Subject: Quick change holder for turning and facing tools, AXA size

We sell accessories to owners of small lathes, 150 to 300 mm swing, in training shops and repair shops. They need a quick change holder that carries a turning tool out of one end and a facing tool out of the other. We expect to sell 5,000 a year, at a middle price.

It must fit the AXA tool post. The holder's dovetail has 60 degree flanks and is 42.5 mm wide at the floor, to the sharp corners, 9.7 mm deep and 34.5 mm wide at the opening. The post's top is flat and clear. Tools have square shanks from 3/16 to 1/2 inch (4.8 to 12.7 mm).

The heaviest cut puts 1,000 N downwards on the cutting edge and 400 N in the feed direction. The edge may stand 20 mm out from the holder's end. Users have ordinary hand keys and spanners.

Cutting height must adjust over at least 20 mm, because both shanks and lathes differ. It should be set by hand to 0.1 mm, then locked, and come back within 0.05 mm each time the holder is put on again. Expect twenty changes a day for ten years, among chips and coolant. Users will wipe and oil it.

To clear the chuck and the work, keep it within 85 mm long and 30 mm thick, measured outwards from the face next to the post, without the tool. It is changed with one hand, so no more than 0.5 kg.

We are a tooling factory with lathes, mills, grinding, sawing, heat treatment and surface finishing. Foundries, forges, moulders, sheet metal shops, sintering firms and fastener stockists all supply us.

The designer's answer:

**What the cut asks of the holder**

The worst case is 1,000 N on an edge 20 mm beyond the end. It tips the shank over the end of its seat and lifts the tail against the clamp. The clamp itself loads the holder far more. A hand key gives about 8 N m on an M8 screw, and 8 / (0.2 × 0.008) is 5,000 N. Four tight screws try to open the holder with 20 kN, so clamping sizes the body and cutting adds a little.

**One block between post and tool**

The dovetail goes on one long side and an open slot on the other, both cut right through. One slot lets a tool point out of either end. The thickness adds up as 9.7 mm of dovetail, 4.2 mm of wall and 11.1 mm of slot, which makes 25 mm.

A slot 12.7 mm deep would swallow the largest shank. In the same body it would leave only 1.9 mm between the slot's undercut and the dovetail's roots, against 3.5 mm now. I let a 1/2 inch shank stand 1.6 mm proud instead. Filling the 85 x 30 mm envelope is no answer either, because that holder would weigh about 0.6 kg. The body is 76 mm long and 38.1 mm high.

The slot's floor is 11.1 mm above the base and its height is 13.1 mm, 0.4 mm more than the largest shank. That leaves an upper lip of 13.9 mm for threads.

**Four screws, two for each tool**

One screw at each end would be cheaper. At 30.8 mm from the middle it acts 6.5 mm inside the floor's edge and resists 5,000 × 6.5 = 32.5 N m. The cut tips with 1,000 × 20.7 = 21 N m, so it would just hold, but the shank could swivel under a single point. A second screw at 16.8 mm brings the resistance to 135 N m and stops the swivelling. A pressure bar under the screws would spread the load, but its thickness would have to be added to the slot and the body.

The screws stand 5.4 mm from the slot's back wall. That is over a 1/4 inch shank and close to the middle of a 1/2 inch one. A 3/16 inch shank alone would end 0.6 mm short of the axis, so a packing strip 4 mm square goes behind it and brings the axis 1.4 mm inside the shank. The strip is 1 mm taller than the undercut, so it bears on the back wall, and 0.8 mm lower than the shank, so the screws clamp only the tool. There are two strips, each 36 mm long, so that a 3/16 inch shank can share the slot with a larger one. M8 x 20 flat point screws keep more than 11 mm of thread in the lip on the smallest shank. On the largest they stand 5.7 mm above the body.

**Returning to the same height**

The post's flat top is the natural stop. A headed screw turning in the body could rest on it, but 20 mm of travel plus some 7 mm of thread needs a hole 27 mm deep, and there is 13.9 mm over the slot. So the stud stays fixed and a knurled thumb nut travels on it.

The stud is a stock M10 x 1 set screw, 45 mm long, standing 36.5 mm above the body. Thumb nut, flattened washer and lock nut take 5 + 0.2 + 8 mm, which leaves 23.3 mm of travel. A 40 mm stud at the same depth would leave 18.3 mm, too little. The 1 mm pitch turns 0.1 mm of height into 36 degrees at the nut.

The stud's axis is 6.5 mm behind the dovetail floor, so its thread clears the post by 1.5 mm. The 22 mm nut then puts 3.9 mm of flat underside over the post. It passes the raised inner set screws with 2.1 mm to spare, so it can't grow much.

A wave washer lies between the nuts. Lightly squeezed, it gives a drag while the height is set. It also pushes the thumb nut down, the way the lock nut will, so thread play is already taken up before a spanner jams the nuts together.

**Keeping the body from cracking**

The two thick ends beside the dovetail carry the clamp load; I count on nothing from the thin web. Taking 16.75 mm of width at each end and 13.4 mm of depth, 20 kN at a lever of 12.6 mm gives 252,000 / 1,003 = 251 MPa in bending. With 45 MPa of tension that is about 300 MPa, and the cut, taken by one end at the shank's outer edge, adds 1,000 × 19.9 / 501 = 40 MPa. That makes about 340 MPa. Mild steel, at about 250 MPa, would yield.

I choose 42CrMo4, oil quenched and tempered to about 44 HRC, where it yields at roughly 1,250 MPa. The hardness also protects the dovetail from wear. Quenching asks for round inner corners:

- The slot's corners have a radius of 0.5 mm. At the floor, an undercut 3 mm high and 0.5 mm deep sinks the radius into the back wall, so a sharp shank seats on both faces.
- Each dovetail root is a 2 mm hole reaching 0.2 mm behind floor and flank. The grinding wheel runs out there.

The middle 29 mm of the dovetail floor lies 0.1 mm lower, so the post bears on two outer strips and can't rock on a high centre.

**Making 5,000 a year**

The body is milled from flat bar in four set-ups. A casting would still need its dovetail, slot and threads machined, and the straight channels suit a cutter that runs right through. All holes are drilled in solid metal first. The dovetail then opens into its drilled roots, and the slot cuts away the taps' exits. After deburring, hardening and blackening, the lands and dovetail are ground.

The stud's hole is blind. Its full thread ends 7 mm below the top, and the drill's point stops 2.3 mm above the slot.

The thumb nut is turned from free-cutting steel 11SMnPb30, with datum face, knurl and thread in one chucking, then blackened. The packing strips are sawn from 4 mm square key steel, deburred and blackened. Set screws, stud, wave washer and lock nut are stock parts.

**Putting it together**

1. Wash the body and clear its holes.
2. Drive the stud home to 15 N m with high-strength thread locker. It wedges in the thread's run-out and stays put when the lock nut is undone at 5 N m.
3. Run in the four oiled set screws.
4. Add the thumb nut, datum face down, then the washer and the lock nut.
5. Try the holder on a master post with a gauge shank.
6. Lay the two packing strips against the slot's back wall and turn the set screws down on them lightly, so that they travel with the holder.

**Check against the brief**

- AXA dovetail: met, drawn to the given sizes.
- Shanks: met, 3/16 inch with a loose packing strip behind it; each holder carries two. In use only the shank pressed against it holds a strip, and whether it creeps out in a long cut is to be tested. A perfectly sharp 1/2 inch shank touches the roof's radius and stands 0.01 mm off the wall.
- Turning and facing from either end: met, two screws for each tool. With both fitted at once, each shank may reach only 38 mm into the slot.
- 1,000 N down: not shown yet. The nominal section holds, 340 against 1,250 MPa, but the undercut's radius may see about 900 MPa at every clamping, an estimate still to be tested. Its fatigue life must be worked out before release, and the radius enlarged if that falls short. The post's grip on the dovetail, which carries this force by friction, is also to be tested.
- 400 N feed: met towards the slot's back wall, which carries it while the screws hold the tail, and along the shank, where two screws hold 2 × 10,000 × 0.1 = 2,000 N by friction at points and floor. Away from the wall it is to be tested, but the sum is in its favour. As the edge swings out, the shank's tail bears on the back wall. With the edge 20 mm out and the tail at the holder's middle, the cut turns the shank about its tail with 400 × 58 = 23,200 N mm. At the same friction each screw holds 1,000 N, and together they resist 1,000 × (30.8 + 16.8) = 47,600 N mm. The shank must lie against the wall, or against its packing strip, when it is clamped.
- Hand keys and spanners: met, with a 4 mm key and a 17 mm spanner.
- Height range, 20 mm: met, 23.3 mm.
- Setting to 0.1 mm by hand: met for the adjustment, 36 degrees of turn. The thumb nut must be held while the lock nut is tightened, and any shift then is to be tested.
- Return within 0.05 mm: to be tested.
- Ten years of changes: to be tested.
- Chips and coolant: to be tested. The ground faces are bare and depend on oil.
- Length and thickness: met, 76 mm and 27.2 mm over the thumb nut.
- Mass: met, about 0.42 kg.
- Middle price: not costed.

Some thin places stay open. There is 3.5 mm between undercut and dovetail roots, 1.7 mm outside the set screw threads, and 1.4 mm between the stud's thread and the dovetail floor. The last two narrow to 0.7 and 0.5 mm at the chamfered top edge. Hardened bodies must show that these walls neither crack in the quench nor bulge when the stud is driven home; otherwise the hole concerned must move away from its thin wall. The washer loses about 0.3 mm of free height once flattened, so its drag weakens, but the jammed nuts keep the setting.

design.py (build123d, millimetres) builds the pieces and their assembly, and ends with product, the parts list, where each made piece names the folder of its shop programs. Its other words: bodies: what moves as one, the first standing still; joins: how the copies of a body hold; joints: a tree, each at 0 in the pose drawn; after: joints that move first; holds_by: the pair that keeps a setting, or hand, or load; flexible: thin and springy; stops: copies that meet at the end of a range; order: each copy with the way it comes from, and how far; show: about six seconds of the product at work; comes_out: pulls right out; bends: pressed aside as the other moves; part_of: the larger machine; yearly: how many are made in a year; spec: the ratings, loads, sizes and flows of such a product.

FILE: design.py
"""Quick change turning and facing holder, size AXA, style 1."""

from math import cos, pi, radians, sin, sqrt, tan

from build123d import *


# Body: hardened and blackened, then ground bright on lands and dovetail; the lands lie on y = 0, the base on z = 0
LENGTH = 76
THICK = 25
HEIGHT = 38.1
EDGE = 0.7  # chamfer on the outside edges
SINK = 0.3  # countersinks reach this far outside their threads

# Dovetail: mates with an AXA tool post
DOVE_W = 42.5  # at the floor, to the sharp corners
DOVE_DEPTH = 9.7
DOVE_ANGLE = 60
MOUTH = 34.5  # between the blunted lips
LIP_CHAMFER = 1.2
RELIEF_W = 29  # the middle of the floor is ground a little lower
RELIEF_DEPTH = 0.1
ROOT_R = 1  # against quench cracks; the roots are drilled before the flanks are cut
ROOT_UNDERCUT = 0.2  # behind floor and flank, where the grinding wheel runs out

# Slot: takes square shanks of 3/16 to 1/2 inch, the smallest with a packing strip behind it; open at the far end too
SLOT_FLOOR = 11.1
SLOT_H = 13.1
SLOT_DEPTH = 11.1
SLOT_R = 0.5  # in its corners, against quench cracks
UNDERCUT_W = 3  # sinks the floor's radius into the back wall, so that a sharp shank seats on both

# Set screws: ISO 4026, M8
SCREW_D = 8
SCREW_PITCH = 1.25
SCREW_L = 20
SCREW_CHAMFER = 0.6
SCREW_KEY = 4
SCREW_SOCKET = 5  # depth
SCREW_MOUTH = 5.2  # the socket's countersink
SCREW_SUNK = 0.8
SCREW_OUTER = 30.8
SCREW_INNER = 16.8
SCREW_Y = 19.3

# Packing strips: square key steel, one for each end; they go behind a 3/16 inch shank
STRIP_W = 4  # taller than the undercut, lower than the shank
STRIP_L = 36
STRIP_X = 19

# Height stud: a DIN 913 set screw, M10 x 1, driven home until it wedges in the run-out of the body's thread
STUD_D = 10
STUD_PITCH = 1
STUD_L = 45
STUD_Y = 16.2
STUD_PROUD = 36.5
STUD_CHAMFER = 1
STUD_POINT = 1.5  # chamfer of the flat point
STUD_KEY = 5
STUD_SOCKET = 5  # depth
RUN_OUT = 1.5  # left by the tap's lead
DRILL_ANGLE = 140  # at the bottom of its hole

# Thumb nut: its underside rests on the post and sets the tool's height
THUMB_D = 22
THUMB_T = 5
THUMB_CHAMFER = 0.6
THUMB_GAP = 9  # above the body
KNURL_PITCH = 0.8
KNURL_ANGLE = 30
KNURL_DEPTH = 0.3

# Wave washer: a catalogue size, at its free height; once jammed flat it stands about 0.3 lower
WASHER_OD = 16
WASHER_ID = 10.2
WASHER_T = 0.2
WASHER_H = 1.23
WASHER_WAVES = 3
WASHER_TURN = 20

# Lock nut: DIN 934, M10 x 1
NUT_AF = 17
NUT_T = 8
NUT_CORNER_R = 1
NUT_CONE = 30
NUT_GAP = 7.5  # above the thumb nut
NUT_TURN = 20

FLANK_RUN = 1 / tan(radians(DOVE_ANGLE))
LIP = DOVE_DEPTH - (DOVE_W - MOUTH) / 2 / FLANK_RUN
ROOT_Y = DOVE_DEPTH - ROOT_R + ROOT_UNDERCUT
ROOT_X = DOVE_W / 2 - (DOVE_DEPTH - ROOT_Y) / tan(radians(DOVE_ANGLE / 2))
FLANK_END = DOVE_W / 2 - (DOVE_DEPTH - ROOT_Y) * FLANK_RUN
SLOT_ROOF = SLOT_FLOOR + SLOT_H
SLOT_MID = SLOT_FLOOR + SLOT_H / 2
SLOT_BACK = THICK - SLOT_DEPTH
SCREW_XS = (-SCREW_OUTER, -SCREW_INNER, SCREW_INNER, SCREW_OUTER)
SCREW_TOP = HEIGHT - SCREW_SUNK
STUD_TOP = HEIGHT + STUD_PROUD
STUD_CORE = STUD_D - STUD_PITCH
STUD_THREAD = STUD_L - STUD_POINT
STUD_SEAT = STUD_THREAD - STUD_PROUD  # depth of the full thread
STUD_TAP_DEPTH = STUD_SEAT + RUN_OUT
STUD_DRILL_DEPTH = STUD_TAP_DEPTH + 1.5 * STUD_PITCH
DRILL_POINT = STUD_CORE / 2 / tan(radians(DRILL_ANGLE / 2))
THUMB_Z = HEIGHT + THUMB_GAP
WASHER_Z = THUMB_Z + THUMB_T
NUT_Z = WASHER_Z + NUT_GAP


def body_outline():
    """The body seen from above, with its dovetail."""
    with BuildSketch() as outline:
        Rectangle(LENGTH, THICK, align=(Align.CENTER, Align.MIN))
        chamfer(outline.vertices(), EDGE)
        side = [(MOUTH / 2 + LIP_CHAMFER, 0), (MOUTH / 2, LIP_CHAMFER), (MOUTH / 2, LIP), (FLANK_END, ROOT_Y), (ROOT_X, DOVE_DEPTH)]
        Polygon(*side, *[(-x, y) for x, y in reversed(side)], align=None, mode=Mode.SUBTRACT)
        with Locations((-ROOT_X, ROOT_Y), (ROOT_X, ROOT_Y)):
            Circle(ROOT_R, mode=Mode.SUBTRACT)
    return outline.sketch


def make_body():
    with BuildPart() as body:
        extrude(body_outline(), amount=HEIGHT)
        levels = body.faces().sort_by(Axis.Z)
        chamfer(levels[0].edges() + levels[-1].edges(), EDGE)

        # Relief in the dovetail's floor
        with Locations((0, DOVE_DEPTH, HEIGHT / 2)):
            Box(RELIEF_W, 2 * RELIEF_DEPTH, HEIGHT, mode=Mode.SUBTRACT)

        # Tool slot, chamfered at both ends and along its mouth
        with BuildSketch(Plane.XZ.offset(-THICK)):
            wall = [(-LENGTH / 2, EDGE), (EDGE - LENGTH / 2, 0), (LENGTH / 2 - EDGE, 0), (LENGTH / 2, EDGE)]
            Polygon(*[(x, SLOT_FLOOR - z) for x, z in wall], *[(-x, SLOT_ROOF + z) for x, z in wall], align=None)
        extrude(amount=SLOT_DEPTH, mode=Mode.SUBTRACT)
        back = body.faces(Select.LAST).filter_by(Axis.Y).sort_by(Axis.Y)[0]
        fillet(back.edges() - back.edges().filter_by(Axis.Z), SLOT_R)
        with BuildSketch(Plane.YZ):
            with Locations((THICK, SLOT_FLOOR), (THICK, SLOT_ROOF)):
                RegularPolygon(EDGE, 4)
        extrude(amount=LENGTH / 2, both=True, mode=Mode.SUBTRACT)

        # Undercut along the foot of the back wall
        with BuildSketch(Plane.YZ):
            with Locations((SLOT_BACK - SLOT_R, SLOT_FLOOR)):
                RectangleRounded(UNDERCUT_W, UNDERCUT_W, SLOT_R, align=Align.MIN)
        extrude(amount=LENGTH / 2, both=True, mode=Mode.SUBTRACT)

        # Tapped holes for the set screws
        with Locations(*[(x, SCREW_Y, HEIGHT) for x in SCREW_XS]):
            CounterSinkHole(SCREW_D / 2, SCREW_D / 2 + SINK, HEIGHT - SLOT_ROOF, 90)

        # Blind hole for the stud: countersink, full thread, run-out, core and the drill's point
        bore, core = STUD_D / 2, STUD_CORE / 2
        with BuildSketch(Plane.XZ.shift_origin((0, 0, HEIGHT)).offset(-STUD_Y)):
            Polygon((0, 0), (0, -STUD_DRILL_DEPTH - DRILL_POINT), (core, -STUD_DRILL_DEPTH), (core, -STUD_TAP_DEPTH),
                    (bore, -STUD_SEAT), (bore, -SINK), (bore + SINK, 0), align=None)
        revolve(axis=Axis((0, STUD_Y, 0), (0, 0, 1)), mode=Mode.SUBTRACT)
    return body.part


def socket_screw(d, length, top_chamfer, point_chamfer, key, socket_depth):
    """A headless screw with a hexagon socket; its top lies on z = 0."""
    with BuildPart() as screw:
        Cylinder(d / 2, length, align=(Align.CENTER, Align.CENTER, Align.MAX))
        chamfer(screw.edges().sort_by(Axis.Z)[-1], top_chamfer)
        chamfer(screw.edges().sort_by(Axis.Z)[0], point_chamfer)
        with BuildSketch():
            RegularPolygon(key / 2, 6, major_radius=False)
        extrude(amount=-socket_depth, mode=Mode.SUBTRACT)
    return screw.part


def make_set_screw():
    with BuildPart() as screw:
        add(socket_screw(SCREW_D, SCREW_L, SCREW_CHAMFER, SCREW_CHAMFER, SCREW_KEY, SCREW_SOCKET))
        Cone(0, SCREW_MOUTH / 2, SCREW_MOUTH / 2, align=(Align.CENTER, Align.CENTER, Align.MAX), mode=Mode.SUBTRACT)
    return screw.part


def make_height_stud():
    return socket_screw(STUD_D, STUD_L, STUD_CHAMFER, STUD_POINT, STUD_KEY, STUD_SOCKET)


def make_thumb_nut():
    with BuildPart() as nut:
        Cylinder(THUMB_D / 2, THUMB_T, align=(Align.CENTER, Align.CENTER, Align.MIN))
        chamfer(nut.edges().filter_by(GeomType.CIRCLE), THUMB_CHAMFER)
        Hole(STUD_D / 2)
        chamfer(nut.edges(Select.LAST).filter_by(GeomType.CIRCLE), SINK)

        # Diamond knurl: a right-hand and a left-hand set of vee grooves
        teeth = round(pi * THUMB_D / KNURL_PITCH)
        for hand in (1, -1):
            with PolarLocations(THUMB_D / 2, teeth), Locations(Location((0, 0, THUMB_T / 2), (hand * KNURL_ANGLE, 0, 45))):
                Box(KNURL_DEPTH * sqrt(2), KNURL_DEPTH * sqrt(2), 2 * THUMB_T, mode=Mode.SUBTRACT)
    return nut.part


def make_wave_washer():
    wave = (WASHER_H - WASHER_T) / 2
    turns = [radians(a) for a in range(0, 360, 10)]
    rims = [Edge.make_spline([(d / 2 * cos(a), d / 2 * sin(a), wave * (1 + cos(WASHER_WAVES * a))) for a in turns], periodic=True)
            for d in (WASHER_ID, WASHER_OD)]
    with BuildPart() as washer:
        extrude(Face.make_surface_from_curves(*rims), amount=WASHER_T, dir=(0, 0, 1))
    return washer.part


def make_lock_nut():
    with BuildPart() as nut:
        with BuildSketch() as hexagon:
            RegularPolygon(NUT_AF / 2, 6, major_radius=False)
            fillet(hexagon.vertices(), NUT_CORNER_R)
        extrude(amount=NUT_T)

        # Bore, countersinks and the cones that break the corners
        bore, face, drop = STUD_D / 2, NUT_AF / 2 - SINK, NUT_T / 4
        half = [(bore, 2 * SINK), (bore + 2 * SINK, 0), (face, 0), (face + drop / tan(radians(NUT_CONE)), drop)]
        with BuildSketch(Plane.XZ):
            Polygon(*half, *[(r, NUT_T - z) for r, z in reversed(half)], align=None)
        revolve(axis=Axis.Z, mode=Mode.INTERSECT)
    return nut.part


def make_packing_strip():
    with BuildPart() as strip:
        Box(STRIP_L, STRIP_W, STRIP_W, align=(Align.CENTER, Align.MIN, Align.MIN))
    return strip.part


if __name__ == "__main__":
    set_screw = make_set_screw()
    packing_strip = make_packing_strip()
    assembly = Compound(children=[
        Location((0, 0, 0)) * make_body(),  # Body-1
        *[Location((x, SCREW_Y, SCREW_TOP)) * set_screw for x in SCREW_XS],  # Set screw
        Location((0, STUD_Y, STUD_TOP)) * make_height_stud(),  # Height stud-1
        Location((0, STUD_Y, THUMB_Z)) * make_thumb_nut(),  # Thumb nut-1
        Location((0, STUD_Y, WASHER_Z), WASHER_TURN) * make_wave_washer(),  # Wave washer-1
        Location((0, STUD_Y, NUT_Z), NUT_TURN) * make_lock_nut(),  # Lock nut-1
        *[Location((x, SLOT_BACK, SLOT_FLOOR)) * packing_strip for x in (-STRIP_X, STRIP_X)],  # Packing strip
    ])

# Travel of the screws and nuts, in degrees; clockwise from above is negative
SCREW_TURN = 360 / SCREW_PITCH
SCREW_SHUT = (SLOT_FLOOR + STRIP_W - SCREW_TOP + SCREW_L) * SCREW_TURN  # down on the packing strips
SCREW_OPEN = (SLOT_ROOF - SCREW_TOP + SCREW_L) * SCREW_TURN
SCREW_OUT = (SCREW_SUNK + SCREW_L) * SCREW_TURN
STUD_TURN = 360 / STUD_PITCH
LOCK_TIGHT = (WASHER_T - NUT_GAP) * STUD_TURN
THUMB_LOW = -THUMB_GAP * STUD_TURN
LOCK_LOW = THUMB_LOW + LOCK_TIGHT
LOCK_HIGH = (STUD_TOP - NUT_T - NUT_Z) * STUD_TURN  # level with the stud's end
LOCK_OFF = (STUD_TOP - NUT_Z) * STUD_TURN
THUMB_HIGH = LOCK_HIGH - LOCK_TIGHT
THUMB_SET = STUD_TURN

UP = [0, 0, 1]
CLAMPS = {f"clamp {n}": (f"Set screw-{n}", x) for n, x in enumerate(SCREW_XS, 1)}
STRIPS = ("Packing strip-1", "Packing strip-2")


def thread(male, d, pitch, z0, z1, x=0, y=0):
    return {"male": male, "d": d, "pitch": pitch, "from": [x, y, z0], "to": [x, y, z1]}


product = {
    "name": "Quick change turning and facing holder, AXA",
    "yearly": 5000,
    "part_of": "lathe quick change tool post",
    "pieces": {
        "Body": {"folder": "body", "material": "alloy steel 42CrMo4", "finish": "blackened steel",
                 "threads": [thread(False, STUD_D, STUD_PITCH, HEIGHT, HEIGHT - STUD_TAP_DEPTH, y=STUD_Y),
                             *[thread(False, SCREW_D, SCREW_PITCH, HEIGHT, SLOT_ROOF, x, SCREW_Y) for x in SCREW_XS]]},
        "Height stud": {"bought": f"socket set screw DIN 913 M{STUD_D}x{STUD_PITCH} x {STUD_L}, flat point, 45H", "material": "alloy steel",
                        "finish": "blackened steel", "grams": 23, "threads": [thread(True, STUD_D, STUD_PITCH, 0, -STUD_THREAD)]},
        "Thumb nut": {"folder": "thumb_nut", "material": "free-cutting steel 11SMnPb30", "finish": "blackened steel",
                      "threads": [thread(False, STUD_D, STUD_PITCH, 0, THUMB_T)]},
        "Set screw": {"bought": f"ISO4026 M{SCREW_D}x{SCREW_L}", "finish": "blackened steel"},
        "Packing strip": {"folder": "packing_strip", "material": "key steel C45", "finish": "blackened steel"},
        "Wave washer": {"bought": "wave spring washer 10 x 16 x 0.2, for 10 mm shaft, 30 N",
                        "material": "spring steel", "finish": "blackened steel", "grams": 0.19, "flexible": True},
        "Lock nut": {"bought": "hexagon nut DIN 934 M10x1", "material": "steel", "finish": "zinc steel", "grams": 11,
                     "threads": [thread(False, STUD_D, STUD_PITCH, 0, NUT_T)]},
    },
    "bodies": {
        "holder": ["Body-1", "Height stud-1", *STRIPS],
        "thumb nut": ["Thumb nut-1", "Wave washer-1"],  # the washer lies loose and need not turn with the nut
        "lock nut": ["Lock nut-1"],
        **{screw: [screw] for screw, _ in CLAMPS.values()},
    },
    "joins": [
        ["Height stud-1", "Body-1", "glue"],  # tightened to 15 N m with high-strength thread locker
        ["Wave washer-1", "Thumb nut-1", "rests"],
        *[[strip, "Body-1", "rests"] for strip in STRIPS],
    ],
    "joints": [
        {"name": "height", "type": "screw", "on": "holder", "moves": "thumb nut", "at": [0, STUD_Y, THUMB_Z], "axis": UP,
         "pitch": STUD_PITCH, "range": [THUMB_LOW, THUMB_HIGH], "after": {"lock": LOCK_HIGH},
         "holds_by": ["Lock nut-1", "Wave washer-1"]},  # the two nuts jam each other through the flattened washer
        {"name": "lock", "type": "screw", "on": "holder", "moves": "lock nut", "at": [0, STUD_Y, NUT_Z], "axis": UP,
         "pitch": STUD_PITCH, "range": [LOCK_LOW, LOCK_OFF], "after": {"height": THUMB_LOW}, "comes_out": True},
        *[{"name": name, "type": "screw", "on": "holder", "moves": screw, "at": [x, SCREW_Y, SCREW_TOP], "axis": UP,
           "pitch": SCREW_PITCH, "range": [SCREW_SHUT, SCREW_OUT], "comes_out": True} for name, (screw, x) in CLAMPS.items()],
    ],
    "stops": [
        {"joint": "height", "at": THUMB_LOW, "between": ["Thumb nut-1", "Body-1"]},
        {"joint": "height", "at": THUMB_HIGH, "between": ["Wave washer-1", "Lock nut-1"]},
        {"joint": "lock", "at": LOCK_LOW, "between": ["Lock nut-1", "Wave washer-1"]},
        *[{"joint": name, "at": SCREW_SHUT, "between": [screw, STRIPS[x > 0]]} for name, (screw, x) in CLAMPS.items()],
    ],
    "bends": [["Wave washer-1", "Lock nut-1"]],
    "order": [
        {"put": ["Body-1"]},
        {"put": ["Height stud-1"], "from": UP, "travel": STUD_DRILL_DEPTH},
        {"put": [screw for screw, _ in CLAMPS.values()], "from": UP, "travel": SCREW_L + 2},
        *[{"put": [copy], "from": UP, "travel": STUD_PROUD} for copy in ("Thumb nut-1", "Wave washer-1", "Lock nut-1")],
        {"put": [*STRIPS], "from": [0, 1, 0], "travel": SLOT_DEPTH},
    ],
    "show": [
        {"move": dict.fromkeys(CLAMPS, SCREW_OPEN), "seconds": 1.5},
        {"move": dict.fromkeys(CLAMPS, 0), "seconds": 1.5},
        {"move": {"height": THUMB_LOW / 2}, "seconds": 1},
        {"move": {"height": THUMB_SET}, "seconds": 1.2},
        {"move": {"lock": LOCK_TIGHT + THUMB_SET}, "seconds": 1.2},
    ],
    "spec": {
        "size": [LENGTH, STUD_Y + THUMB_D / 2, STUD_TOP],
        "grams": 425,
        "mates": [["Body-1", "AXA holder"]],
        "loads": [
            {"on": "Body-1", "newtons": 1000, "way": [0, 0, -1], "at": [-SCREW_OUTER, SCREW_Y, SLOT_FLOOR]},  # cutting force
            {"joint": "clamp 1", "newton_metres": 8},
            {"joint": "lock", "newton_metres": 5},
        ],
    },
}
